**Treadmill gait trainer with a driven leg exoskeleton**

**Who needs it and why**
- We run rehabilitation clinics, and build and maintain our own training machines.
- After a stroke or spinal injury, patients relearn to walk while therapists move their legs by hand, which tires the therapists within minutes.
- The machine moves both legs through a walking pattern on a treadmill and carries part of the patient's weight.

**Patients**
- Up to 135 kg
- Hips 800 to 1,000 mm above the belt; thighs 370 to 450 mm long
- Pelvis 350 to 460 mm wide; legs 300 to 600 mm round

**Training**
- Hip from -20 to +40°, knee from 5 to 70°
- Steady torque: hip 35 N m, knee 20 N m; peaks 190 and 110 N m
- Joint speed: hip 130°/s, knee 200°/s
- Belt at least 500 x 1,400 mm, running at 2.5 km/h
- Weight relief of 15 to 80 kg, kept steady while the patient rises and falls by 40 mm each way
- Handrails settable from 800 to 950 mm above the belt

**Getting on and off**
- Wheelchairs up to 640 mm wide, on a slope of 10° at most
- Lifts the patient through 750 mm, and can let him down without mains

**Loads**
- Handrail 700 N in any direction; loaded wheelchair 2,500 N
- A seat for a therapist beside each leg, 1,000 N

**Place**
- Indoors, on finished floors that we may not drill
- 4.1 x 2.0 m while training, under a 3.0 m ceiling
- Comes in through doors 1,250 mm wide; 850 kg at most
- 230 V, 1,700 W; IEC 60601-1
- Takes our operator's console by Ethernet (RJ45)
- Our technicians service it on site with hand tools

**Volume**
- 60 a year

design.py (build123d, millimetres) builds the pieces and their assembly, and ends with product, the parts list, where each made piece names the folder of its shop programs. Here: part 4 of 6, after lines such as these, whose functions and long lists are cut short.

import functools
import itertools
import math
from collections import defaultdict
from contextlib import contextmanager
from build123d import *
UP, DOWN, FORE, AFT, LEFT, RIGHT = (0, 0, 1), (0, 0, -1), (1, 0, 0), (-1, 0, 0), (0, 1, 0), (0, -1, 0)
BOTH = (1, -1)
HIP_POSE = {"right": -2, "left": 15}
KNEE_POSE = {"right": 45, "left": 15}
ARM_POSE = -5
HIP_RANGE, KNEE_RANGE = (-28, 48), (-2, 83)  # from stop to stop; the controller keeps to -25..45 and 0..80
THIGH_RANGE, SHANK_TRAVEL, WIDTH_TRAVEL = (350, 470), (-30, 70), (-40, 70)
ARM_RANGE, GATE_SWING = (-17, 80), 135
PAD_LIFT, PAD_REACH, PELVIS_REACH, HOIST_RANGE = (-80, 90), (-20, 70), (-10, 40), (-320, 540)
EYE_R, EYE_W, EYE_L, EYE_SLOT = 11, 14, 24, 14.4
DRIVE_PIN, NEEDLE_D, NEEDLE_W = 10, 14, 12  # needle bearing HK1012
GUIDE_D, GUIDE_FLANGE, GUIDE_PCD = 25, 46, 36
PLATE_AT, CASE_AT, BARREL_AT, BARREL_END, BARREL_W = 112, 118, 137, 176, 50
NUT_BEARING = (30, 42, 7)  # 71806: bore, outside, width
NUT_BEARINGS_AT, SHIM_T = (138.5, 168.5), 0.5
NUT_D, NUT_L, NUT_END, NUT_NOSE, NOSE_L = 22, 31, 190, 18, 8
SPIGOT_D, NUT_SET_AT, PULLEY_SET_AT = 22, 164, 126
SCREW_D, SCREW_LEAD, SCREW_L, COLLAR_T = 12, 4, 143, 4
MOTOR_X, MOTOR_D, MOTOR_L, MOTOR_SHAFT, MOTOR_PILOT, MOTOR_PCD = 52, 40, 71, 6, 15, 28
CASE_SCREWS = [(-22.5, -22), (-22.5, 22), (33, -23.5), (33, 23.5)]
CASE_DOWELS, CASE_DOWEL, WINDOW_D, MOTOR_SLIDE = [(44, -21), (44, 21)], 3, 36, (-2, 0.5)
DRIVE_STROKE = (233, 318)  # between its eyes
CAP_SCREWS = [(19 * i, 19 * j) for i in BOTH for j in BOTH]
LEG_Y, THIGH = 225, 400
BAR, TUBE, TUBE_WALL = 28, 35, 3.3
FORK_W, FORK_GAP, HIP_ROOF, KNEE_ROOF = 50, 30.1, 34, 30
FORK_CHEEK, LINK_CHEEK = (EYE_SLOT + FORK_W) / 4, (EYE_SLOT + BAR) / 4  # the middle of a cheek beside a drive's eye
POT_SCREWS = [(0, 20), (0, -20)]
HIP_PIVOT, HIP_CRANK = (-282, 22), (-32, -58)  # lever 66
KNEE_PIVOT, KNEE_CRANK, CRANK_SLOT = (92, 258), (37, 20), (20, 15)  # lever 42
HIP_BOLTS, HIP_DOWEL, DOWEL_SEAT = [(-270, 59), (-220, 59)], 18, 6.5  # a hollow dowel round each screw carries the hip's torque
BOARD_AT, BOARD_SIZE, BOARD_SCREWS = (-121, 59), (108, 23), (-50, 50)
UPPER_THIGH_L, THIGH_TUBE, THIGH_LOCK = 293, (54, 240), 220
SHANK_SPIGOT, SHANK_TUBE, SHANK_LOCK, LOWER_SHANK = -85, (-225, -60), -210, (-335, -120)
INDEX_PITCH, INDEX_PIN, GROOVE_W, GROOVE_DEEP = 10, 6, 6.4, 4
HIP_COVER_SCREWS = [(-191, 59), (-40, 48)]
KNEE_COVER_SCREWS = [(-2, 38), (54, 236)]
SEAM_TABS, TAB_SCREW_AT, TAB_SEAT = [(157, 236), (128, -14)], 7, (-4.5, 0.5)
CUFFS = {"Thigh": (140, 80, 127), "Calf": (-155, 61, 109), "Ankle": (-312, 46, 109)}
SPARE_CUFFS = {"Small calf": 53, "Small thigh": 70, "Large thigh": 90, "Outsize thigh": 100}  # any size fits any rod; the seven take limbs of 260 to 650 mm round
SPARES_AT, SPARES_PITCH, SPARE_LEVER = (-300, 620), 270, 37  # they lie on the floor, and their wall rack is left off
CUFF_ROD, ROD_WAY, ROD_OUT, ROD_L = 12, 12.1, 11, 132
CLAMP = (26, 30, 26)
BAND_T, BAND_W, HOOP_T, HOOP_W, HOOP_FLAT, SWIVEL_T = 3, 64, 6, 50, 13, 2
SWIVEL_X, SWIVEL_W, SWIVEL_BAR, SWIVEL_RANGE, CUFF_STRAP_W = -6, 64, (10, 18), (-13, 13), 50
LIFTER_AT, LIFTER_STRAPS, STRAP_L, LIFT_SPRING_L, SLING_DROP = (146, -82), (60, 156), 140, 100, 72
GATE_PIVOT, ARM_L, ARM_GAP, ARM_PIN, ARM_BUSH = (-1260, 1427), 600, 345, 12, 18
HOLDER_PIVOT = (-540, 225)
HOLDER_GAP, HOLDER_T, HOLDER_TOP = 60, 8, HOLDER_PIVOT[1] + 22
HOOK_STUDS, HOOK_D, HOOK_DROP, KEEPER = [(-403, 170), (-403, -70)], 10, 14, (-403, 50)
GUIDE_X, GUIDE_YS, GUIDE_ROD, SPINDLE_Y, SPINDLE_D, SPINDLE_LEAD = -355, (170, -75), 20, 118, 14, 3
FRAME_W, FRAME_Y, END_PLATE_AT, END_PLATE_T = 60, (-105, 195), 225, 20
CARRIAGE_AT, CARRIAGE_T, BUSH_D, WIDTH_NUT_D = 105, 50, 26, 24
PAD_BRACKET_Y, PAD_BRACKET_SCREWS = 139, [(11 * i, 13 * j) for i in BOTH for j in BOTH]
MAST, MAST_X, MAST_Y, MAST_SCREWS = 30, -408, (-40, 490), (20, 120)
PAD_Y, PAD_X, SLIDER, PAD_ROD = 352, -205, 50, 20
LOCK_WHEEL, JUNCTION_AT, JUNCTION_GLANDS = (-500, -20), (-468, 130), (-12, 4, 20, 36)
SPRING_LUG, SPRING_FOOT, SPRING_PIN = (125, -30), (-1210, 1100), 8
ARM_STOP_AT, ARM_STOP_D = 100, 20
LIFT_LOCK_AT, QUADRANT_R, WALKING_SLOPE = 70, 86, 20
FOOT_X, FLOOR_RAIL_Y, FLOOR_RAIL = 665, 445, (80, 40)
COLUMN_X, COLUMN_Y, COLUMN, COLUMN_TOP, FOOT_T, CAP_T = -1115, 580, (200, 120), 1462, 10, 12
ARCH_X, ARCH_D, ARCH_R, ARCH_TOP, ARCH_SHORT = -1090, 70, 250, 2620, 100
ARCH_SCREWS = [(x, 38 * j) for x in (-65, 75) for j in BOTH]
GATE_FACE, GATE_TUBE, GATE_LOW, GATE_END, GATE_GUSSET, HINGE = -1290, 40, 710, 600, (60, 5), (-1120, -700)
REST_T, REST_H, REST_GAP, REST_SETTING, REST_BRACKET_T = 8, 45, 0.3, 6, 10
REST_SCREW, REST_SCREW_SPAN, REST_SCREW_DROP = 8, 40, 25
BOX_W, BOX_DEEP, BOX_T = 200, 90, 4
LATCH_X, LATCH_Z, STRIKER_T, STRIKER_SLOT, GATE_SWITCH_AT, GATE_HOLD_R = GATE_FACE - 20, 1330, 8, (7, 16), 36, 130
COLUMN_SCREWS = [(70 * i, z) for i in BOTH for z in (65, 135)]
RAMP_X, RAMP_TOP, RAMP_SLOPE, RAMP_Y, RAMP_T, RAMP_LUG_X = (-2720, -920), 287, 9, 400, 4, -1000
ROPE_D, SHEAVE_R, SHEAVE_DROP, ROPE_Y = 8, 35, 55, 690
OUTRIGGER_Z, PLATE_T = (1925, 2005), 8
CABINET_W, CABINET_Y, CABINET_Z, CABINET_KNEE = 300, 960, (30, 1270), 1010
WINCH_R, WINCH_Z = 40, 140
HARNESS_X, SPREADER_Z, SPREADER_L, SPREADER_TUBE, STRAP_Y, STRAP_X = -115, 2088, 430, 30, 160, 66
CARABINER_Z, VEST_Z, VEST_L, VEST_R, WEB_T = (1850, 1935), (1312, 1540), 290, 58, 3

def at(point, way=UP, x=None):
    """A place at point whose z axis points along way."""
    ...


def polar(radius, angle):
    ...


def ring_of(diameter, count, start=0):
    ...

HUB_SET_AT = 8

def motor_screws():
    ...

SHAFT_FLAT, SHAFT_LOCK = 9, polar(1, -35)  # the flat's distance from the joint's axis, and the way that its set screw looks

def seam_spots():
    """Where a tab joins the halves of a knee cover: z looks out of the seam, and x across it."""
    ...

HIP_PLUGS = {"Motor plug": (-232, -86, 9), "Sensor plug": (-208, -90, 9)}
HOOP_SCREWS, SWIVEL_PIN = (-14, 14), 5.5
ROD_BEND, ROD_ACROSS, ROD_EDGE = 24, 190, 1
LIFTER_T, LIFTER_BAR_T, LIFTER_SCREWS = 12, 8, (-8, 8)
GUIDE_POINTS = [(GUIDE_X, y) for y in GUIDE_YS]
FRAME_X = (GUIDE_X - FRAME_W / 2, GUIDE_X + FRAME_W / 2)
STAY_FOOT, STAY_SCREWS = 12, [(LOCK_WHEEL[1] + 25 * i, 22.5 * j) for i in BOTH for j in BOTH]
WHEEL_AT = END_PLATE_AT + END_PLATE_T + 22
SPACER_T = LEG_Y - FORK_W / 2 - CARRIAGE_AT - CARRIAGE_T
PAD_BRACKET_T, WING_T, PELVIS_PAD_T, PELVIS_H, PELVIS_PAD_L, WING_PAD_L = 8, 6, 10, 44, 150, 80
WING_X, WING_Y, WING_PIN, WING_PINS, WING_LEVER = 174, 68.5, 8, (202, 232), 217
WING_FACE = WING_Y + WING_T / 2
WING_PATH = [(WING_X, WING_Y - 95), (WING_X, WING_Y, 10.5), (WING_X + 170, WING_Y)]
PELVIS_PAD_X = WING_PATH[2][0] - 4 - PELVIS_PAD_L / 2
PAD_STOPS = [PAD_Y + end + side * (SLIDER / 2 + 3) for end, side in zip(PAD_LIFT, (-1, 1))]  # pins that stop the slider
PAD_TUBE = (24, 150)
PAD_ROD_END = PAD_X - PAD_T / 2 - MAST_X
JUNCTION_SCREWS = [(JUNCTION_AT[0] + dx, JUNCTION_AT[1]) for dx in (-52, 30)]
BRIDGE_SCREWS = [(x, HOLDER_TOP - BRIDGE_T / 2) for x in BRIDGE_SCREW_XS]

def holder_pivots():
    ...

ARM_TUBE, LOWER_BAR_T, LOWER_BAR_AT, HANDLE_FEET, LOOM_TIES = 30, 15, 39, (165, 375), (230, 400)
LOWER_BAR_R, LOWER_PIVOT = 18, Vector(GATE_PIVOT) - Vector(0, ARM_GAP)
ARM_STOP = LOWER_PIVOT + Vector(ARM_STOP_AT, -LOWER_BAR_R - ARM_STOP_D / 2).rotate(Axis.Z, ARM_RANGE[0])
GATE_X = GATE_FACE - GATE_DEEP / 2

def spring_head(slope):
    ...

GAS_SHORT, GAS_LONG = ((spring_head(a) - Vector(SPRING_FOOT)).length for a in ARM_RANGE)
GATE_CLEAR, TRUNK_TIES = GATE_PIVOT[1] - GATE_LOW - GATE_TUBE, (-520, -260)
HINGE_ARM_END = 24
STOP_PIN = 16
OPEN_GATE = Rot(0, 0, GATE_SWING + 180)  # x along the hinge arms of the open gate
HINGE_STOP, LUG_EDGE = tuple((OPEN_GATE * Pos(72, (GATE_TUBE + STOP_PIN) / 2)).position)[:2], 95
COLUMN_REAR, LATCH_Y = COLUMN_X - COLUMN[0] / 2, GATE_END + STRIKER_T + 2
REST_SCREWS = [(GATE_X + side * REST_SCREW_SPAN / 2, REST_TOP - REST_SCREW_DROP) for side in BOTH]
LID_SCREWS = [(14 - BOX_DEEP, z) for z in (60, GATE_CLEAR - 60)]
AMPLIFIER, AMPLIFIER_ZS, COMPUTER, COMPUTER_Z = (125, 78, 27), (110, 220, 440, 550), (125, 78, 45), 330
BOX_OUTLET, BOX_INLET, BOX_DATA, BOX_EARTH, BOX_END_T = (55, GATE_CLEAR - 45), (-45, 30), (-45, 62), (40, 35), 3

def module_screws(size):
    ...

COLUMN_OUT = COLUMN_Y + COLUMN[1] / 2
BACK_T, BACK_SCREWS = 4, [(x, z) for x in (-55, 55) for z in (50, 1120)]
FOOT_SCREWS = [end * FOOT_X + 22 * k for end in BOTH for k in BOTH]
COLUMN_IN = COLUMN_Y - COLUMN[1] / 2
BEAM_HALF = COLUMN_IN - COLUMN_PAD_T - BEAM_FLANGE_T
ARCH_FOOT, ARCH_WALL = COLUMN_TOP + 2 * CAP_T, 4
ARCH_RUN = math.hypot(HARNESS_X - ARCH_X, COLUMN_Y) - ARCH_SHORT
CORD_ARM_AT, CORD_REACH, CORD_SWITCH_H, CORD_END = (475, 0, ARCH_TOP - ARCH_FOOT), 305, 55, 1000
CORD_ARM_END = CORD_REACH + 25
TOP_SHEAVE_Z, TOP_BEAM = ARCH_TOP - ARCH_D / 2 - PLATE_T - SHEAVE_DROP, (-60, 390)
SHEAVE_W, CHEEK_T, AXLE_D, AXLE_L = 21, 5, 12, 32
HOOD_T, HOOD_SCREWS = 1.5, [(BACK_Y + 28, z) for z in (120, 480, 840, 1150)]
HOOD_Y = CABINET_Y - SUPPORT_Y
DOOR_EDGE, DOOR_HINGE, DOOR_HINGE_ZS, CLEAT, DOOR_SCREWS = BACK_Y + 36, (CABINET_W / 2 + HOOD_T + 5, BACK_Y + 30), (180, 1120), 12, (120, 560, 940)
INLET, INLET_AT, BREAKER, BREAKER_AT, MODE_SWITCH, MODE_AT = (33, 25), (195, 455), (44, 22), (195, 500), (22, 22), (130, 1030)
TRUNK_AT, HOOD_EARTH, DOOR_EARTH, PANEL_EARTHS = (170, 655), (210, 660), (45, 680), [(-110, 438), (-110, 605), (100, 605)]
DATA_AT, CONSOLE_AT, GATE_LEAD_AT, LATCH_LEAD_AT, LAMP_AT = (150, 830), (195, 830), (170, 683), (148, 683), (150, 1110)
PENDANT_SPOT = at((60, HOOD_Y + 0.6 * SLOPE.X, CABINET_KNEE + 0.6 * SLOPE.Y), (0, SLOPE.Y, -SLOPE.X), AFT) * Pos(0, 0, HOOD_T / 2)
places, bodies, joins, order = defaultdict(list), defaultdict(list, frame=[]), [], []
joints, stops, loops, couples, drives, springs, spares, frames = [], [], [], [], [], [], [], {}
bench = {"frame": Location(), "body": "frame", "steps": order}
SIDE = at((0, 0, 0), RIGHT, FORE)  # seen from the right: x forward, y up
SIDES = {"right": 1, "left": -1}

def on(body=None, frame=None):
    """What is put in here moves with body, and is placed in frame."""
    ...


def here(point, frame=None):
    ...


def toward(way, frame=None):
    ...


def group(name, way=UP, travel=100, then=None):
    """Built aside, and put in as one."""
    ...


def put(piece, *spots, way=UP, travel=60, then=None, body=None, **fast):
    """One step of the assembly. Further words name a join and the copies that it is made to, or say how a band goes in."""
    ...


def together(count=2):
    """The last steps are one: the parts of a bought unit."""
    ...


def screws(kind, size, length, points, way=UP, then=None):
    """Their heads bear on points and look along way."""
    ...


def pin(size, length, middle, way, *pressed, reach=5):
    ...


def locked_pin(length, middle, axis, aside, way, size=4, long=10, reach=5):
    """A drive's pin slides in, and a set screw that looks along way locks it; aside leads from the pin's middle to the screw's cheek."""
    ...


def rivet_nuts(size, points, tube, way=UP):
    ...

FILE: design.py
def earth(spot, way, length):
    """A ring terminal under a screw of its own, on bare metal."""
    put("Earth tag", spot, way=way, travel=10)
    screws("Button", 4, length, [(spot * Pos(0, 0, 0.8)).position], way)


def lifted(points, z):
    return [(x, y, z) for x, y in points]


def joint(name, kind, parent, child, point, axis, span=None, **words):
    joints.append({"name": name, "type": kind, "on": parent, "moves": child, "at": here(point), "axis": toward(axis), **({"range": [round(v, 2) for v in span]} if span else {}), **words})


def stop(name, span, low, high=None):
    stops.extend({"joint": name, "at": round(end, 2), "between": list(pair)} for end, pair in zip(span, (low, high or low)))


def shifted(span, by):
    return [v - by for v in span]


def plunger(name, spot, way, pull, kind="Plunger", x=None):
    """An index plunger, and the slide on which its pin is pulled."""
    parent = bench["body"]
    barrel = put(kind + " body", at(spot, way, x), way=way, travel=25)
    knob = put(kind + " pin", at(spot, way, x), body=name)
    together()
    joint(name, "slide", parent, name, spot, way, (0, pull), holds_by=[barrel, knob])
    stop(name, (0, pull), (barrel, knob))


def drive_eye(spot, way):
    with group(f"drive eye {len(places['Drive eye']) + 1}", way, 20):
        eye = put("Drive eye", spot)
        put("Needle bearing", spot * at((0, -NEEDLE_W / 2, 0), LEFT), way=LEFT, travel=16, press=eye)


def linear_drive(name, parent, link, pivot, crank, motor_way, *way):
    """One drive between pivot on the parent and crank on the link; points and ways are in the present frame."""
    span = Vector(crank) - Vector(pivot)
    across = Vector(motor_way) - span.normalized() * span.normalized().dot(Vector(motor_way))
    frames[name + " drive"] = frame = bench["frame"] * at(pivot, span, across)
    case, screw, nut, rotor = (f"{name} {part}" for part in ("drive", "screw", "nut", "rotor"))
    tip, motor_at = at((0, 0, span.length), DOWN, FORE), Pos(MOTOR_X, 0, 0)
    with group(case, *way), on(case, frame):
        housing = put("Nut housing")
        with group(nut, UP, 70), on(nut):
            nut_sleeve = put("Nut sleeve")
            ball_nut = put("Ball nut", travel=40)
            screws("Set", 5, 5, [(NUT_D / 2 + 5, 0, NUT_SET_AT)], FORE)
            put("Bearing spacer", Pos(0, 0, NUT_BEARINGS_AT[0] + NUT_BEARING[2] + 0.01), body=case)
            for z, side in zip(NUT_BEARINGS_AT, (DOWN, UP)):
                put("Nut bearing inner", Pos(0, 0, z), way=side, travel=30, press=nut_sleeve)
                put("Nut bearing outer", Pos(0, 0, z), body=case)
                together()
        put("Bearing shim", Pos(0, 0, BARREL_END - SHIM_T), travel=20)
        put("Barrel cap", travel=20)
        screws("Cap", 4, 12, lifted(CAP_SCREWS, BARREL_END + 4))
        with on(nut):
            nut_pulley = put("Nut pulley", Rot(0, 0, 180), way=DOWN, travel=25)
            put("Set screw M4x10", at((-SPIGOT_D / 2 - 10, 0, PULLEY_SET_AT), AFT), way=AFT, travel=25)
        with on(screw):
            ball_screw = put("Ball screw", tip, travel=140)
            put("Screw collar", tip * Pos(0, 0, EYE_L + SCREW_L), way=DOWN, travel=40)
            put("Countersunk screw M5x12", tip * Pos(0, 0, EYE_L + SCREW_L + COLLAR_T), way=DOWN, travel=45)
            drive_eye(tip, UP)
        for point in CASE_DOWELS:
            pin(CASE_DOWEL, 16, (*point, CASE_AT + 3), DOWN, housing)
        belt = put("Drive belt", way=DOWN, travel=25)
        with group(name + " motor", DOWN, 60):
            put("Motor plate")
            motor = put("Motor", motor_at, way=DOWN, travel=30)
            armature = put("Motor rotor", motor_at, body=rotor)
            together()
            screws("Button", 3, 10, lifted(motor_screws(), CASE_AT))  # tightened through the window, once the belt is on
            motor_pulley = put("Motor pulley", motor_at, travel=20, body=rotor, press=armature)
            put("Guide cylinder", way=DOWN, travel=20)
            screws("Cap", 4, 10, lifted(ring_of(GUIDE_PCD, 4), PLATE_AT - 5), DOWN)
        screws("Cap", 4, 16, lifted(CASE_SCREWS, PLATE_AT), DOWN)
        put("Belt plug", Pos(MOTOR_X, 0, BARREL_AT), travel=10, press=housing)
        put("Load cell", way=DOWN, travel=15)
        put("Nut M8", Pos(0, 0, EYE_L), way=DOWN, travel=20)
        drive_eye(Location(), DOWN)
    with on(frame=frame):
        joint(case, "hinge", parent, case, (0, 0, 0), LEFT, (-12, 12))
        joint(screw, "slide", case, screw, (0, 0, BARREL_END), UP, shifted(DRIVE_STROKE, span.length))
        joint(nut, "hinge", case, nut, (0, 0, BARREL_AT), UP)
        joint(rotor, "hinge", case, rotor, (MOTOR_X, 0, PLATE_AT), UP)
        loops.append({"between": [screw, link], "at": here((0, 0, span.length)), "axis": toward(LEFT)})
    couples.append({"follows": nut, "drive": screw, "ratio": -360 / SCREW_LEAD, "between": [ball_nut, ball_screw], "unit": True})
    couples.append({"follows": rotor, "drive": nut, "between": [motor_pulley, nut_pulley], "belt": belt})
    return [motor, armature]


def fork_bearings(fork):
    for side in BOTH:
        put("Joint bearing", at((0, 0, side * FORK_W / 2), (0, 0, -side)), way=(0, 0, side), travel=12, press=fork)


def close_joint(link, out):
    """The shaft goes in from the patient's side, and the potentiometer on from outside."""
    outward = at((0, 0, 0), (0, 0, out), FORE)
    put("Thrust washer", *[at((0, 0, side * FORK_GAP / 2), (0, 0, -side)) for side in BOTH], way=FORE, travel=90)
    with on(link, frames[link]):
        shaft = put("Joint shaft", at((0, 0, 0), (0, 0, out), SHAFT_LOCK), way=(0, 0, -out))
        put("Set screw M6x10", at(SHAFT_LOCK * (SHAFT_FLAT + 10), SHAFT_LOCK), way=SHAFT_LOCK, travel=35)
    put("Potentiometer", outward, way=(0, 0, out), travel=15)
    put("Potentiometer shaft", outward, body=link, press=shaft)
    together()
    screws("Button", 3, 10, lifted(POT_SCREWS, out * (FORK_W / 2 + 2.5)), (0, 0, out))


def lock_knob(y):
    return put("Lock knob", at((GROOVE_DEEP - BAR / 2 - 20, y, 0), AFT), way=AFT, travel=25)


def knob_pad(y, tube):
    put("Knob pad", at((-TUBE / 2, y, 0), AFT, UP), way=AFT, travel=20, weld=tube)


def leg_clamp(y, face, out, link):
    return put("Leg clamp", at((0, y, out * face), (0, 0, out), FORE), way=(0, 0, out), travel=20, weld=link)


LEVER_SEAT = ROD_OUT + CUFF_ROD / 2 + 14
ASTRIDE = {"right hip": -20, "left hip": 25}  # one thigh's cuff is clear of the other's; a narrow pelvis walks in smaller ones


def cuff_parts(name, limb, swivel):
    """Returns its hoop, its swivel plates, the last one's screw, and its strap."""
    inside = limb + BAND_T
    put("Hoop clamp", at((-inside - HOOP_T, 0, 0), AFT, LEFT))
    hoop, plates = put(name + " hoop", way=FORE, travel=20), []
    screws("Countersunk", 4, 12, [(-inside, 0, k) for k in HOOP_SCREWS], FORE)
    for end in BOTH:
        plates.append(put("Swivel plate", at((SWIVEL_X, end * (inside + HOOP_T), 0), (0, end, 0), FORE), way=(0, end, 0), travel=10, body=swivel))
        pivot = put("Swivel screw", at((SWIVEL_X, end * (inside + HOOP_T), 0), (0, end, 0)), way=(0, end, 0), travel=14)
    put(name + " band", way=FORE, travel=limb + 20, glue=hoop)
    strap = put(name + " strap", in_place="threaded", body=swivel, tie=plates)
    return hoop, plates, pivot, strap


def cuff(side, name, face, out):
    """Its rod slides fore and aft in the leg's clamp, and its hoop across on the rod."""
    y, limb, inset = CUFFS[name]
    back, z, middle = -limb - BAND_T - HOOP_T, out * (face + ROD_OUT), -out * inset
    link, rod_body, cuff_body = bench["body"], f"{side} {name.lower()} rod", f"{side} {name.lower()} cuff"
    bar = put("Cuff rod", at((back - ROD_OUT, y, z), (0, out, 0), FORE), way=AFT, travel=110, body=rod_body)
    lever = put("Clamp lever", at((0, y, out * (face + LEVER_SEAT)), (0, 0, out), AFT), way=(0, 0, out), travel=20)
    joint(cuff_body + " depth", "slide", link, rod_body, (0, y, z), AFT, (0, ROD_L + back - ROD_OUT + CLAMP[0] / 2), holds_by=[lever, bar], comes_out=True)
    with on(cuff_body):
        with group(cuff_body, (0, 0, -out), 75), on(frame=bench["frame"] * at((0, y, middle), LEFT, FORE)):
            swivel = cuff_body + " swivel"
            hoop, plates, pivot, strap = cuff_parts(name, limb, swivel)
            joint(swivel, "hinge", cuff_body, swivel, (SWIVEL_X, 0, 0), LEFT, SWIVEL_RANGE, holds_by=[pivot, plates[1]])  # the strap tilts on its screws, and lies flat on the limb
            stop(swivel, SWIVEL_RANGE, (strap, hoop))
        lever = put("Clamp lever", at((back - LEVER_SEAT, y, middle), AFT, RIGHT), way=AFT, travel=20)
    joint(cuff_body + " width", "slide", rod_body, cuff_body, (back - ROD_OUT, y, middle), (0, 0, -out), (0, ROD_ACROSS - face - ROD_OUT - inset + CLAMP[0]), after=ASTRIDE, holds_by=[lever, bar], comes_out=True)


def spare_cuffs():
    """A pair of each further size; each lies on its edge, with its lever's tip on the floor."""
    first = len(bodies["frame"])
    for (k, (name, limb)), row in itertools.product(enumerate(SPARE_CUFFS.items()), range(2)):
        with on(frame=Pos(SPARES_AT[0] + k * SPARES_PITCH, SPARES_AT[1] + row * SPARES_PITCH, SWIVEL_W / 2)), group(f"{name.lower()} cuff {row + 1}"):
            cuff_parts(name, limb, "frame")
            put("Clamp lever", at((-limb - BAND_T - HOOP_T - LEVER_SEAT, 0, 0), AFT, LEFT) * Rot(0, 0, SPARE_LEVER), way=AFT, travel=20)
    spares.extend(bodies["frame"][first:])


def webbing(piece, spot, eyes, **fast):
    """A strap with an eyelet at each of eyes, which are places in the strap; returns the strap and its eyelets."""
    with group(f"{piece.lower()} {len(places[piece]) + 1}"):
        eyelets = [put("Eyelet", spot * eye) for eye in eyes]
        strap = put(piece, spot, in_place="threaded", crimp=eyelets, **fast)
    bench["steps"][-1] = {"put": bench["steps"][-1]["put"], "in_place": "threaded"}
    return strap, eyelets


def foot_lifter(out):
    x, y = LIFTER_AT
    front, half, hang = x + LIFTER_BAR_T, (LIFTER_STRAPS[1] - LIFTER_STRAPS[0]) / 2, y - STRAP_L - 1.9
    put("Lifter bar", at((x, y, 0), FORE, (0, 0, -out)), way=FORE, travel=20)
    screws("Cap", 6, 18, [(front, y + dy, 0) for dy in LIFTER_SCREWS], FORE)
    spot = at((front + WEB_T / 2, hang - LIFT_SPRING_L - 1.9, -out * sum(LIFTER_STRAPS) / 2), FORE, DOWN)
    _, lower = webbing("Foot sling", spot, [at((side * out * half, 0, 0), FORE) for side in (-1, 1)])
    for across, eyelet in zip(LIFTER_STRAPS, lower):
        buckle = put("Lifter buckle", Pos(front, y, -out * across), way=FORE, travel=20)
        screws("Button", 5, 10, [(front + WEB_T, y, -out * across)], FORE)
        _, upper = webbing("Lifter strap", Pos(front, y, -out * across), [at((WEB_T / 2, -STRAP_L, 0), FORE)], clamp=buckle)
        put("Lifter spring", at((front + WEB_T / 2, hang, -out * across), LEFT, FORE), in_place="threaded", linked=[eyelet, *upper])


def covers(side, name, points, out, seams=()):
    for piece, way in ((f"{side.title()} {name} liner", -out), (f"{side.title()} {name} cover", out)):
        cover = put(piece, way=(0, 0, way), travel=60)
        screws("Cap", 4, 10, lifted(points, way * (FORK_W / 2 + 3)), (0, 0, way))
        for spot in seams:
            if way != out:
                put("Seam tab", spot, way=(0, 0, out), travel=60)
            screws("Button", 3, 8, [(spot * Pos(way * TAB_SCREW_AT, 0, TAB_SEAT[1])).position], Plane(spot).z_dir)
    return cover


def leg(side, out, pelvis):
    carriage, thigh, lower_thigh, shank, lower_shank = (f"{side} {part}" for part in ("carriage", "thigh", "lower thigh", "shank", "lower shank"))
    hip = frames[carriage] = pelvis * Pos(0, 0, out * LEG_Y)
    upper = frames[thigh] = hip * Rot(0, 0, HIP_POSE[side])
    knee = frames[lower_thigh] = upper * Pos(0, -THIGH, 0)
    calf = frames[shank] = knee * Rot(0, 0, -KNEE_POSE[side])
    outward = (0, 0, out)
    with on(carriage, hip), group(side + " leg", outward, DOWEL_SEAT + 1, (1500, 0, 0)):
        beam = put("Hip beam")
        fork_bearings(beam)
        posts = [(BOARD_AT[0] + x, BOARD_AT[1]) for x in BOARD_SCREWS]
        put("Board spacer", *[at(p, outward) for p in lifted(posts, out * 5)], way=outward, travel=25)
        put("Sensor board", at((*BOARD_AT, out * 9), outward, FORE), way=outward, travel=25)
        screws("Button", 3, 12, lifted(posts, out * 10.6), outward)
        with on(thigh, upper):
            bar = put("Upper thigh", way=RIGHT)
        close_joint(thigh, out)
        with on(lower_thigh, knee):
            with group(lower_thigh, RIGHT, 150):
                tube = put("Thigh tube")
                fork = put("Knee fork", way=RIGHT, travel=20, weld=tube)
                put("Drive bracket", way=FORE, travel=40, weld=tube)
                leg_clamp(CUFFS["Thigh"][0], TUBE / 2, out, tube)
                knob_pad(THIGH_LOCK, tube)
                fork_bearings(fork)
            knob = lock_knob(THIGH_LOCK)
            plunger(side + " thigh lock", (0, THIGH_LOCK, out * FORK_W / 2), outward, 7)
            span = shifted(THIGH_RANGE, THIGH)
            joint(side + " thigh length", "slide", thigh, lower_thigh, (0, THIGH_LOCK, 0), RIGHT, span, after={side + " thigh lock": 7, "lift": 10}, holds_by=[knob, bar])
            stop(side + " thigh length", span, (knob, bar))
            with on(shank, calf), group(shank, RIGHT, 70):
                head = put("Shank head")
                tube = put("Shank tube", way=RIGHT, travel=40, weld=head)
                put("Lock block", way=FORE, travel=40, weld=tube)
                put("Lifter arm", way=FORE, travel=20, weld=tube)
                leg_clamp(CUFFS["Calf"][0], TUBE / 2, out, tube)
                knob_pad(SHANK_LOCK, tube)
            close_joint(shank, out)
            joint(side + " knee", "hinge", lower_thigh, shank, (0, 0, 0), DOWN, shifted(KNEE_RANGE, KNEE_POSE[side]))
            stop(side + " knee", shifted(KNEE_RANGE, KNEE_POSE[side]), (head, fork))
            crank = Vector(KNEE_CRANK).rotate(Axis.Z, -KNEE_POSE[side])
            motor = linear_drive(side + " knee", lower_thigh, shank, KNEE_PIVOT, crank, FORE, FORE, 260)
            drives.append({"joint": side + " knee", "by": motor, "rated": 30, "peak": 160, "speed": 230})  # from 15 to 65 degrees; a fifth less at the ends
            locked_pin(FORK_W, KNEE_PIVOT, outward, (0, 0, FORK_CHEEK), FORE, 5, 8)
            with on(shank, calf):
                locked_pin(BAR, KNEE_CRANK, outward, (0, 0, LINK_CHEEK), RIGHT)
        with on(shank, calf):
            with on(lower_shank), group(lower_shank, RIGHT, 120):
                lower = put("Lower shank")
                leg_clamp(CUFFS["Ankle"][0], BAR / 2, out, lower)
            knob = lock_knob(SHANK_LOCK)
            plunger(side + " shank lock", (0, SHANK_LOCK, out * FORK_W / 2), outward, 7)
            joint(side + " shank length", "slide", shank, lower_shank, (0, SHANK_LOCK, 0), RIGHT, SHANK_TRAVEL, after={side + " shank lock": 7}, holds_by=[knob, lower])
            stop(side + " shank length", SHANK_TRAVEL, (knob, lower))
        joint(side + " hip", "hinge", carriage, thigh, (0, 0, 0), UP, shifted(HIP_RANGE, HIP_POSE[side]))
        stop(side + " hip", shifted(HIP_RANGE, HIP_POSE[side]), (bar, beam))
        crank = Vector(HIP_CRANK).rotate(Axis.Z, HIP_POSE[side])
        motor = linear_drive(side + " hip", carriage, thigh, HIP_PIVOT, crank, RIGHT, (-1, -1, 0), 260)
        drives.append({"joint": side + " hip", "by": motor, "rated": 50, "peak": 280, "speed": 145})  # at mid-stride; a fifth less at the ends; the controller keeps to 200 N m
        locked_pin(FORK_W, HIP_PIVOT, outward, (0, 0, FORK_CHEEK), AFT, 5, 8)
        with on(thigh, upper):
            locked_pin(BAR, HIP_CRANK, outward, (0, 0, LINK_CHEEK), RIGHT)
        cover = covers(side, "hip", HIP_COVER_SCREWS, out)
        for name, (x, y, z) in HIP_PLUGS.items():
            put(name, at((x, y, out * z), RIGHT), way=RIGHT, travel=25, glue=cover)
        with group(side + " hip spacer", (0, 0, -out), 30):
            low = -FORK_W / 2 - SPACER_T if out > 0 else FORK_W / 2
            spacer = put("Hip spacer", Pos(0, 0, low))
            put("Hip dowel", *[Pos(*point) for point in lifted(HIP_BOLTS, low)], press=spacer)
        with on(lower_thigh, knee):
            covers(side, "knee", KNEE_COVER_SCREWS, out, seam_spots())
            cuff(side, "Thigh", TUBE / 2, out)
        with on(shank, calf):
            cuff(side, "Calf", TUBE / 2, out)
            with on(lower_shank):
                cuff(side, "Ankle", BAR / 2, out)
            foot_lifter(out)
    with on(carriage, pelvis):
        put("Cap screw M10x120", *[at(point, (0, 0, -out)) for point in lifted(HIP_BOLTS, out * (CARRIAGE_AT + DOWEL_SEAT))], way=(0, 0, -out), travel=130, then=(0, -400, 0))


def back_pad():
    up = Pos(MAST_X, 0, 0) * at((0, 0, 0), LEFT, FORE)
    mast = put("Back mast", up, way=LEFT, travel=260)
    screws("Cap", 6, 12, [(MAST_X + MAST / 2 - 2.5, y, 0) for y in MAST_SCREWS], AFT, (-40, 0, 0))
    with on("pad slider", bench["frame"] * up * Pos(0, 0, PAD_Y)):
        ahead = at((0, 0, 0), FORE, DOWN)
        with group("pad slider", UP, 190):
            slider = put("Pad slider")
            put("Pad tube", ahead, way=FORE, travel=25, press=slider)
        lever = put("Clamp lever", at((0, -MAST / 2 - 14, 0), RIGHT, DOWN), way=RIGHT, travel=20)
        joint("pad height", "slide", "pelvis", "pad slider", (0, 0, 0), UP, PAD_LIFT, holds_by=[lever, mast])
        with on("back pad"):
            pad_rod = put("Pad rod", ahead, way=FORE, travel=110)
            put("Back pad", at((PAD_ROD_END, 0, 0), FORE, LEFT), way=FORE, travel=20)
        lever = put("Clamp lever", at((PAD_TUBE[1] - 12, -PAD_ROD / 2 - 11, 0), RIGHT, DOWN), way=RIGHT, travel=20)
        joint("pad depth", "slide", "pad slider", "back pad", (PAD_TUBE[1], 0, 0), FORE, PAD_REACH, after=PARKED, holds_by=[lever, pad_rod])
        stop("pad depth", PAD_REACH, (lever, pad_rod))
    ends = [pin(6, 40, (MAST_X + 5, y, 0), FORE, mast) for y in PAD_STOPS]
    stop("pad height", PAD_LIFT, (ends[0], slider), (ends[1], slider))
    put("Mast plug", up * Pos(0, 0, MAST_Y[1]), way=LEFT, travel=20, press=mast)


def pelvis_side(side):
    body, outer, inner = side + " pelvis wing", WING_FACE + PAD_BRACKET_T, WING_FACE - WING_T
    bracket = put("Pelvis bracket", way=FORE, travel=20)
    screws("Cap", 6, 20, [(PAD_BRACKET_T, y, z) for z, y in PAD_BRACKET_SCREWS], FORE)
    with on(body):
        with group(body, RIGHT, 15):
            wing = put("Pelvis wing")
            pins = [pin(WING_PIN, WING_T + PAD_BRACKET_T, (x, (inner + outer) / 2, 0), LEFT, wing) for x in WING_PINS]
            put("Pelvis pad", at((PELVIS_PAD_X, inner, 0), RIGHT, FORE), way=RIGHT, travel=20, glue=wing)
            put("Wing pad", at((WING_X + WING_T / 2, WING_PATH[0][1] + WING_PAD_L / 2, 0), FORE, LEFT), way=FORE, travel=20, glue=wing)
        lever = put("Clamp lever", at((WING_LEVER, outer, 0), LEFT, AFT), way=LEFT, travel=20)
    joint(side + " pelvis depth", "slide", side + " carriage", body, (WING_LEVER, WING_FACE, 0), FORE, PELVIS_REACH, after={"winch": PARKED["winch"]}, holds_by=[lever, bracket])
    stop(side + " pelvis depth", PELVIS_REACH, (pins[0], bracket), (pins[1], bracket))

def pelvis_frame():
    column = put("Centre column")
    put("Guide rod", *[Pos(*p) for p in GUIDE_POINTS], travel=300, press=column)
    with on("width spindle"):
        spindle = put("Width spindle", Pos(GUIDE_X, SPINDLE_Y), travel=330)
    turns = [360 * v / SPINDLE_LEAD for v in WIDTH_TRAVEL]
    joint("hip width", "hinge", "pelvis", "width spindle", (GUIDE_X, SPINDLE_Y), UP, turns, after=ASTRIDE)
    back_pad()
    for side, out in SIDES.items():
        outward, middle = (0, 0, out), out * (CARRIAGE_AT + CARRIAGE_T / 2)
        with on(side + " carriage"):
            with group(side + " carriage", outward, 220):
                carriage = put("Carriage", Pos(0, 0, middle))
                bushes = put("Guide bush", *[at(p, (0, 0, -out)) for p in lifted(GUIDE_POINTS, out * (CARRIAGE_AT + CARRIAGE_T))], way=(0, 0, -out), press=carriage)
                nut = put("Width nut", Pos(GUIDE_X, SPINDLE_Y, middle), way=outward, press=carriage)
            with on(frame=bench["frame"] * at((FRAME_X[1], PAD_BRACKET_Y, middle), (0, -out, 0), FORE)):
                pelvis_side(side)
        face = out * (END_PLATE_AT + END_PLATE_T / 2)
        plate = put("End plate", Pos(0, 0, face), way=outward, travel=70)
        put("Ball knob", at((GUIDE_X, GUIDE_YS[1] - GUIDE_ROD / 2 - 26, face), RIGHT), way=RIGHT, travel=30)
        put("Set screw M8x12", at((GUIDE_X, GUIDE_YS[0] + GUIDE_ROD / 2 + 12, face), LEFT), way=LEFT, travel=25)
        with on("width spindle"):
            put("Handwheel", at((GUIDE_X, SPINDLE_Y, out * WHEEL_AT), outward, (-out, 0, 0)), way=outward, travel=30)
            screws("Set", 5, 8, [(GUIDE_X, SPINDLE_Y - 12, out * (WHEEL_AT + HUB_SET_AT))], RIGHT)
        joint(side + " width", "slide", "pelvis", side + " carriage", (GUIDE_X, SPINDLE_Y, middle), outward, WIDTH_TRAVEL)
        couples.append({"follows": side + " width", "drive": "hip width", "ratio": SPINDLE_LEAD / 360, "between": [nut, spindle], "unit": True})
        stop(side + " width", WIDTH_TRAVEL, (bushes[0], column), (carriage, plate))
    put("Holder stay", way=AFT, travel=20)
    screws("Cap", 6, 25, [(MAST_X - MAST / 2 - STAY_FOOT, y, z) for y, z in STAY_SCREWS], AFT)
    plates = []
    for out in BOTH:
        face = out * (HOLDER_GAP / 2 + HOLDER_T)
        put("Hook stud", *[at(point, (0, 0, out)) for point in lifted(HOOK_STUDS, out * HOLDER_GAP / 2)], way=(0, 0, out), travel=20)
        plates.append(put("Holder plate", Pos(0, 0, min(face, out * HOLDER_GAP / 2)), way=RIGHT, travel=HOOK_DROP, then=(-160, 0, 0)))
        put("Lock wheel", at((*LOCK_WHEEL, face), (0, 0, out)), way=(0, 0, out), travel=25)
        screws("Button", 8, 20, [(*KEEPER, face)], (0, 0, out))
    put("Holder bridge", way=LEFT, travel=30)
    for out in BOTH:
        screws("Button", 4, 16, lifted(BRIDGE_SCREWS, out * (HOLDER_GAP / 2 + HOLDER_T)), (0, 0, out))
    put("Junction box", at((*JUNCTION_AT, face), DOWN, FORE), way=DOWN, travel=20)
    screws("Cap", 4, 12, lifted(JUNCTION_SCREWS, face - 4), DOWN)
    return plates


WINCH_RANGE = [math.degrees(v / WINCH_R) for v in HOIST_RANGE]
PARKED = {"winch": round(WINCH_RANGE[0], 2), "lift": ARM_RANGE[1] - ARM_POSE}
LATCH_SPOT = at((LATCH_X, LATCH_Y + 8, LATCH_Z), LEFT, AFT)
REST_SPOT = at((0, GATE_END - GATE_TUBE / 2, 0), RIGHT, FORE)


def gate():
    hinge_arms, top, half = [], GATE_PIVOT[1], GATE_TUBE / 2
    with on("gate"):
        with group("gate", AFT, 150):
            bars = [put("Gate bar", at((GATE_X, 0, GATE_LOW), LEFT, FORE))]
            uprights = put("Gate upright", *[Pos(GATE_X, y, GATE_LOW + half) for y in (HINGE[1], GATE_END - half)], weld=bars)
            box = put("Gate box", Pos(GATE_FACE, 0, GATE_LOW + half), weld=bars)
            put("Box end", *[Pos(GATE_FACE, 0, z) for z in (GATE_LOW + half, top - half - BOX_END_T)], way=AFT, travel=100, weld=box)
            bars.append(put("Gate bar", at((GATE_X, 0, top), LEFT, FORE), weld=[*uprights, box]))
            for bar, z in zip(bars, (GATE_LOW, top)):
                hinge_arms.append(put("Hinge arm", at((*HINGE, z), FORE, UP), way=FORE, weld=bar))
            for (bar, z, rise), (upright, y, run) in itertools.product(zip(bars, (GATE_LOW + half, top - half), BOTH), zip(uprights, (HINGE[1] + half, GATE_END - GATE_TUBE), BOTH)):
                put("Gate gusset", at((GATE_X, y, z), (rise * run, 0, 0), (0, run, 0)), way=AFT, weld=[bar, upright])
            put("Gate striker", at((LATCH_X, GATE_END, LATCH_Z), LEFT, FORE), way=LEFT, weld=uprights[1])
            put("Gate striker", at((HINGE[0] - GATE_HOLD_R, HINGE[1], top - half), DOWN, RIGHT), way=DOWN, weld=hinge_arms[1])
            with on(frame=SIDE):
                right, left = Pos(0, 0, HOLDER_GAP / 2), Pos(0, 0, -HOLDER_GAP / 2 - HOLDER_T)
                lugs = [put("Gate lug", right * Pos(*GATE_PIVOT), left * Pos(*GATE_PIVOT), way=FORE, weld=bars[1]),
                        [put(piece, side * Pos(LOWER_PIVOT), way=FORE, weld=box) for piece, side in (("Gate lug", right), ("Lock quadrant", left))]]
                feet = put("Spring bracket", *[Pos(0, 0, w) for w in (6, -11)], way=FORE, weld=[box, bars[0]])
                landing = pin(ARM_STOP_D, 110, ARM_STOP, UP, *feet)
            for arm, z in zip(hinge_arms, (GATE_LOW, top)):
                put("Hinge bush", Pos(*HINGE, z - half), way=DOWN, press=arm)
                put("Arm plug", at((HINGE[0] + HINGE_ARM_END, HINGE[1], z), FORE, UP), way=FORE, travel=15, press=arm)
            for bar, z in zip(bars, (GATE_LOW, top)):
                for y, way in ((HINGE[1] - half, RIGHT), (GATE_END, LEFT)):
                    put("Gate plug", at((GATE_X, y, z), way, FORE), way=way, travel=15, press=bar)
            put("Trunk tie", *[at((GATE_X, y, GATE_LOW), RIGHT, FORE) for y in TRUNK_TIES], in_place="tied", tie=bars[0])
            with on(frame=Pos(GATE_FACE, 0, GATE_LOW + half)):
                for point, way in (((0, *BOX_OUTLET), FORE), *[((x, -BOX_W / 2, z), RIGHT) for x, z in (BOX_INLET, BOX_DATA)]):
                    put("Gate grommet", at(point, way), way=way, travel=12, snap=box)
                for z in (*AMPLIFIER_ZS, COMPUTER_Z):
                    put("Control computer" if z == COMPUTER_Z else "Current controller", at((-BOX_T, 0, z), AFT, LEFT), way=AFT, travel=100)
                    screws("Button", 4, 6, [(-BOX_T - 2, y, z) for y, _ in module_screws(AMPLIFIER)], AFT)
                earth(at((-BOX_T, *BOX_EARTH), AFT, RIGHT), AFT, 6)
                put("Gate lid", way=AFT, travel=40)
                for side in BOTH:
                    screws("Button", 4, 6, [(x, side * (BOX_W / 2 + 1.5), z) for x, z in LID_SCREWS], (0, side, 0))
    for lug_name, z in zip(("Hinge lug-1", "Hinge lug-2"), (GATE_LOW, top)):
        put("Hinge pin", Pos(*HINGE, z - half), travel=80, press=lug_name)
        swing_stop = pin(STOP_PIN, 50, (HINGE[0] + HINGE_STOP[0], HINGE[1] + HINGE_STOP[1], z - half + 1), UP, lug_name)
    with on(frame=REST_SPOT):
        put("Gate rest", travel=20)
        put("Washer M8", *[Pos(point) for point in lifted(REST_SCREWS, REST_T)], travel=10)
        screws("Cap", REST_SCREW, 20, lifted(REST_SCREWS, REST_T + 1.6))  # 20 N m, with thread locker
    plunger("gate latch", LATCH_SPOT.position, LEFT, 8, "Latch plunger", AFT)
    plunger("gate catch", (Pos(*HINGE) * OPEN_GATE * Pos(GATE_HOLD_R, 0, top - half - STRIKER_T - 10)).position, DOWN, 8)
    put("Gate switch", at((LATCH_X, LATCH_Y + 8, LATCH_Z - GATE_SWITCH_AT), LEFT), way=LEFT, travel=25)
    joint("gate", "hinge", "frame", "gate", (*HINGE, top), UP, (0, GATE_SWING), after={"gate latch": 8, "gate catch": 8, **PARKED, "left hip": -20}, holds_by="hand")
    stop("gate", (0, GATE_SWING), (uprights[1], "Gate stop-1"), (hinge_arms[1], swing_stop))
    return lugs, feet, landing


def parallelogram(lugs, feet, landing):
    upper = frames["upper arm"] = SIDE * Pos(*GATE_PIVOT) * Rot(0, 0, ARM_POSE)
    lower = SIDE * Pos(LOWER_PIVOT) * Rot(0, 0, ARM_POSE)
    pelvis = frames["pelvis"] = SIDE * Pos(Vector(GATE_PIVOT) + polar(ARM_L, ARM_POSE) - Vector(HOLDER_PIVOT))
    span = shifted(ARM_RANGE, ARM_POSE)
    head = spring_head(ARM_POSE)
    line = head - Vector(SPRING_FOOT)
    with on("gate", SIDE):
        cylinder = put("Gas spring", at(SPRING_FOOT, line, line.cross(Vector(UP))), way=FORE, body="gas spring")
        piston = put("Gas spring rod", at(head, -line, line.cross(Vector(UP))), body="gas spring rod")
        together()
        pin(SPRING_PIN, 22, SPRING_FOOT, UP, *feet)
    with on("lower arm", lower):
        with group("lower arm", FORE, 300):
            tie = put("Arm tie", Pos(ARM_L - 72, 0))
            bars = [put("Lower arm", Pos(0, 0, z), way=way, weld=tie) for z, way in ((LOWER_BAR_AT, UP), (-LOWER_BAR_AT - LOWER_BAR_T, DOWN))]
            for bar, out in zip(bars, BOTH):
                put("Short bush", *[Pos(x, 0, out * (LOWER_BAR_AT + LOWER_BAR_T / 2 - 0.4)) for x in (0, ARM_L)], way=(0, 0, out), travel=20, press=bar)
        with on("gate"):
            pin(ARM_PIN, 110, (0, 0, 0), UP, *lugs[1])
        plunger("lift lock", (LIFT_LOCK_AT, 0, -LOWER_BAR_AT - LOWER_BAR_T), DOWN, 8, "Lift plunger")
    with on("upper arm", upper):
        with group("upper arm", FORE, 80):
            arm = put("Upper arm")
            ears = put("Spring lug", *[Pos(*SPRING_LUG, w) * Rot(0, 0, -90) for w in (6, -11)], way=RIGHT, weld=arm)
            put("Long bush", Pos(0, 0), Pos(ARM_L, 0), press=arm)
            put("Loom tie", *[at((x, 0, 0), FORE, RIGHT) for x in LOOM_TIES], in_place="tied", tie=arm)
            rivet_nuts(6, [(x, ARM_TUBE / 2, 0) for x in HANDLE_FEET], arm, LEFT)
            put("Arm handle", Pos(0, ARM_TUBE / 2), way=LEFT)
            screws("Cap", 6, 20, [(x, ARM_TUBE / 2 + 8, 0) for x in HANDLE_FEET], LEFT)
        with on("gate"):
            pin(ARM_PIN, 76, (0, 0, 0), UP, *lugs[0])
    with on(frame=SIDE):
        with on("upper arm"):
            pin(SPRING_PIN, 22, head, UP, *ears)
        joint("lift", "hinge", "gate", "upper arm", GATE_PIVOT, UP, span, after={"lift lock": 8, "winch": PARKED["winch"], "left hip": -20, **{side + " knee": 70 - KNEE_POSE[side] for side in SIDES}})
        stop("lift", span, (bars[0], landing), (cylinder, piston))
        joint("lower arm", "hinge", "gate", "lower arm", LOWER_PIVOT, UP, span)
        joint("gas spring", "hinge", "gate", "gas spring", SPRING_FOOT, UP, (-15, 15))
        joint("gas spring rod", "slide", "gas spring", "gas spring rod", SPRING_FOOT, line, shifted((GAS_SHORT, GAS_LONG), line.length))
        springs.append({"copy": cylinder, "from": ["gate", here(SPRING_FOOT)], "to": ["upper arm", here(head)]})
        loops.append({"between": ["gas spring rod", "upper arm"], "at": here(head), "axis": toward(UP)})
    with on("pelvis", pelvis):
        with group("pelvis frame", FORE, 120, (0, 500, 0)):
            plates = pelvis_frame()
        top, low = holder_pivots()
        pin(ARM_PIN, 76, top, UP, *plates)
        pin(ARM_PIN, 110, low, UP, *plates)
        joint("holder", "hinge", "upper arm", "pelvis", top, DOWN, span)
        loops.append({"between": ["lower arm", "pelvis"], "at": here(low), "axis": toward(UP)})
    for side, out in SIDES.items():
        leg(side, out, pelvis)


def stand_column(name, side):
    """Returns the column, with its foot, pad and cap."""
    foot = put("Column foot", Pos(COLUMN_X, side * COLUMN_Y, 0))
    upright = put(name, Pos(COLUMN_X, side * COLUMN_Y, 0), weld=foot)
    put("Column pad", at((COLUMN_X, side * COLUMN_IN, 0), (0, -side, 0), (side, 0, 0)), weld=upright)
    put("Column cap", Pos(COLUMN_X, side * COLUMN_Y, COLUMN_TOP), weld=upright)
    return upright


def base():
    level, half = FLOOR_RAIL[1] / 2, GATE_TUBE / 2
    with group("base"):
        beam = put("Cross beam", at((COLUMN_X, 0, level), LEFT, FORE))
        for side in BOTH:
            put("Beam flange", at((COLUMN_X, side * BEAM_HALF, 0), (0, side, 0), (-side, 0, 0)), way=(0, side, 0), weld=beam)
            rail = put("Floor rail", at((0, side * FLOOR_RAIL_Y, level), FORE, LEFT), way=FORE, weld=beam)
            put("Floor plug", at((FOOT_X + 80, side * FLOOR_RAIL_Y, level), FORE, LEFT), way=FORE, travel=15, press=rail)
            rivet_nuts(8, [(x, side * FLOOR_RAIL_Y, FLOOR_RAIL[1]) for x in (RAMP_LUG_X, *FOOT_SCREWS)], rail)
    with group("right column", RIGHT, 40):
        right = stand_column("Right column", -1)
        _, upper = put("Hinge lug", *[Pos(*HINGE, z - half) for z in (GATE_LOW, GATE_PIVOT[1])], way=RIGHT, weld=right)
        put("Catch tab", Pos(*HINGE, GATE_PIVOT[1] - half - STRIKER_T - 10) * OPEN_GATE, way=toward(FORE, OPEN_GATE), weld=upper)
    with group("left column", LEFT, 40):
        left = stand_column("Left column", 1)
        put("Latch plate", at((LATCH_X, LATCH_Y, LATCH_Z), LEFT, FORE), way=AFT, weld=left)
        put("Gate stop", at((GATE_FACE, GATE_END - half, LATCH_Z - 120), FORE), way=AFT, weld=left)
        put("Rest bracket", REST_SPOT, way=AFT, weld=left)
        rivet_nuts(8, [(ARCH_X + x, COLUMN_OUT, z) for x, z in BACK_SCREWS], left, LEFT)
    for side in BOTH:
        screws("Cap", 12, 25, [(COLUMN_X + x, side * BEAM_HALF, z) for x, z in COLUMN_SCREWS], (0, -side, 0))


def sheave_cheeks(spot, base_name):
    """Two cheeks that hang from base; spot is the sheave's centre, with y toward the base."""
    with on(frame=bench["frame"] * spot):
        put("Sheave cheek", *[Pos(0, 0, z) for z in (SHEAVE_W / 2 + 0.5, -SHEAVE_W / 2 - 0.5 - CHEEK_T)], way=RIGHT, weld=base_name)


def sheave(spot):
    """It turns on its own bearings as the rope runs; it has no joint here."""
    with on(frame=bench["frame"] * spot):
        put("Sheave", way=RIGHT, travel=110)
        put("Sheave axle", Pos(0, 0, AXLE_L / 2), travel=55)
        put("Lock nut M10", at((0, 0, -AXLE_L / 2), DOWN), way=DOWN, travel=20)


ROPE_WAY = Vector(HARNESS_X - ARCH_X, -ROPE_Y).normalized()
HEAD_SHEAVE = Vector(HARNESS_X, 0, TOP_SHEAVE_Z) - ROPE_WAY * SHEAVE_R
TOP_SHEAVE = Vector(ARCH_X, ROPE_Y, TOP_SHEAVE_Z) + ROPE_WAY * SHEAVE_R
FIXED_SHEAVE = Vector(ARCH_X, ROPE_Y + 3 * SHEAVE_R, OUTRIGGER_Z[0] - SHEAVE_DROP)


def arch_spot(side):
    return at((ARCH_X, side * COLUMN_Y, ARCH_FOOT), UP, (HARNESS_X - ARCH_X, -side * COLUMN_Y, 0))


def arch():
    hung = ROPE_WAY.cross(Vector(UP))
    with group("arch"):
        with group("outrigger"):
            lower = put("Outrigger plate", Pos(ARCH_X, COLUMN_Y, OUTRIGGER_Z[0]))
            web = put("Outrigger web", at((ARCH_X + 42, COLUMN_Y + 140, (sum(OUTRIGGER_Z) + PLATE_T) / 2), FORE, LEFT), weld=lower)
            upper = put("Outrigger plate", Pos(ARCH_X, COLUMN_Y, OUTRIGGER_Z[1]), weld=web)
        left = put("Arch tube", arch_spot(1), travel=560, weld=[lower, upper])
        put("Arch flange", Pos(COLUMN_X, COLUMN_Y, COLUMN_TOP + CAP_T), way=DOWN, weld=left)
        with on(frame=arch_spot(1) * Pos(0, 0, ARCH_TOP - ARCH_FOOT)):
            gusset = put("Top gusset", at((ARCH_R, 0, -ARCH_R), RIGHT, FORE), weld=left)
            hanger = put("Top beam", at((0, ARCH_D, 0), FORE, LEFT), way=LEFT, weld=left)
            put("Top plate", Pos(0, 0, ARCH_D / 2), weld=[left, gusset, hanger])
        table = put("Sheave table", at(TOP_SHEAVE + Vector(0, 0, SHEAVE_DROP), UP, ROPE_WAY), way=DOWN, weld=hanger)
        head = put("Head plate", Pos(HARNESS_X, 0, ARCH_TOP - ARCH_D / 2 - PLATE_T), way=DOWN, weld=left)
        right = put("Arch tube", arch_spot(-1), weld=head)
        put("Arch flange", Pos(COLUMN_X, -COLUMN_Y, COLUMN_TOP + CAP_T), way=DOWN, weld=right)
        put("Head plate", Pos(HARNESS_X, 0, ARCH_TOP + ARCH_D / 2), weld=[left, right])
        outward = arch_spot(1) * at(CORD_ARM_AT, LEFT, UP)
        with on(frame=outward):
            cord_arm = put("Cord arm", weld=left)
        blocks = [(at(HEAD_SHEAVE, hung, ROPE_WAY), head), (at(TOP_SHEAVE, hung, ROPE_WAY), table), (at(FIXED_SHEAVE, FORE, LEFT), lower)]
        for spot, name in blocks:
            sheave_cheeks(spot, name)
        for spot, _ in blocks:
            sheave(spot)
        with on(frame=outward):
            put("Arch grommet", Pos(0, 0, ARCH_D / 2), travel=CORD_ARM_END, snap=left)
            put("Cord switch", at((-GATE_TUBE / 2, 0, CORD_REACH), AFT), way=AFT, travel=15)
            put("Arm plug", Pos(0, 0, CORD_ARM_END), travel=15, press=cord_arm)
        for tube, side in ((left, 1), (right, -1)):
            put("Arch plug", arch_spot(side) * at((ARCH_RUN, 0, ARCH_TOP - ARCH_FOOT), FORE), way=toward(FORE, arch_spot(side)), travel=14, then=(200, side * 200, 0), press=tube)
    screws("Cap", 10, 25, [(COLUMN_X + x, side * COLUMN_Y + y, ARCH_FOOT) for side in BOTH for x, y in ARCH_SCREWS])


def drive_lugs(z, way, base_name):
    """Two lugs on base for a pin along x at height z; they stand toward way."""
    return put("Drive lug", *[at((x, 0, z), FORE, way) for x in (EYE_SLOT / 2, -EYE_SLOT / 2 - 6)], way=way, weld=base_name)


def earth_stud(point, side, sheet):
    """In the cabinet's front or rear; its lead leaves downward."""
    spot, inward = at((*point, side * CABINET_W / 2), (0, 0, -side), RIGHT), (0, 0, -side)
    put("Earth stud", spot * Pos(0, 0, -HOOD_T), way=(0, 0, side), travel=15, press=sheet)
    put("Earth tag", spot, way=inward, travel=15)
    put("Nut M4", spot * Pos(0, 0, 0.8), way=inward, travel=15)


def snapped(point, side, sheet, piece, button=None):
    spot = at((*point, side * (CABINET_W / 2 + HOOD_T)), (0, 0, side), FORE)
    put(piece, spot, way=(0, 0, side), travel=45, snap=sheet)
    if button:
        put(button, spot)
        together()


def cabinet():
    """The rear and the top go on first and are wired; the door is hung last. Screwed shut, it has no joint."""
    support, face = bench["frame"], CABINET_W / 2 + HOOD_T
    with on(frame=support * at((0, 0, 0), FORE, LEFT)):
        with group("cabinet rear", DOWN, 320):
            rear = put("Cabinet rear", Pos(0, 0, -face))
            with on(frame=support):
                put("Cabinet top", Pos(0, 0, CABINET_Z[1]), way=FORE, weld=rear)
                put("Cabinet cleat", Pos((CLEAT - CABINET_W) / 2, HOOD_Y - (HOOD_T + CLEAT) / 2), way=FORE, weld=rear)
            earth_stud(HOOD_EARTH, -1, rear)
            for point, *parts in ((INLET_AT, "Mains inlet"), (BREAKER_AT, "Mains switch", "Mains rocker"), (CONSOLE_AT, "Console socket"), (TRUNK_AT, "Cabinet grommet"), *[(point, "Lead grommet") for point in (DATA_AT, GATE_LEAD_AT, LATCH_LEAD_AT)]):
                snapped(point, -1, rear, *parts)
        screws("Button", 4, 6, lifted(HOOD_SCREWS, -face), DOWN)
        with group("cabinet door", LEFT, 22, (300, 0, 300)):
            hood = put("Cabinet hood")
            front = put("Cabinet front", Pos(0, 0, CABINET_W / 2), weld=hood)
            with on(frame=support):
                put("Door knuckle", *[Pos(*DOOR_HINGE, z) for z in DOOR_HINGE_ZS], way=FORE, weld=front)
            earth_stud(DOOR_EARTH, 1, front)
            snapped(MODE_AT, 1, front, "Mode switch", "Mode knob")
            snapped(LAMP_AT, 1, front, "Ready lamp")
        screws("Button", 4, 10, [(HOOD_Y + HOOD_T / 2, z, (CLEAT - CABINET_W) / 2) for z in DOOR_SCREWS], FORE)
    put("Pendant", PENDANT_SPOT, way=LEFT, travel=20, magnet=hood)
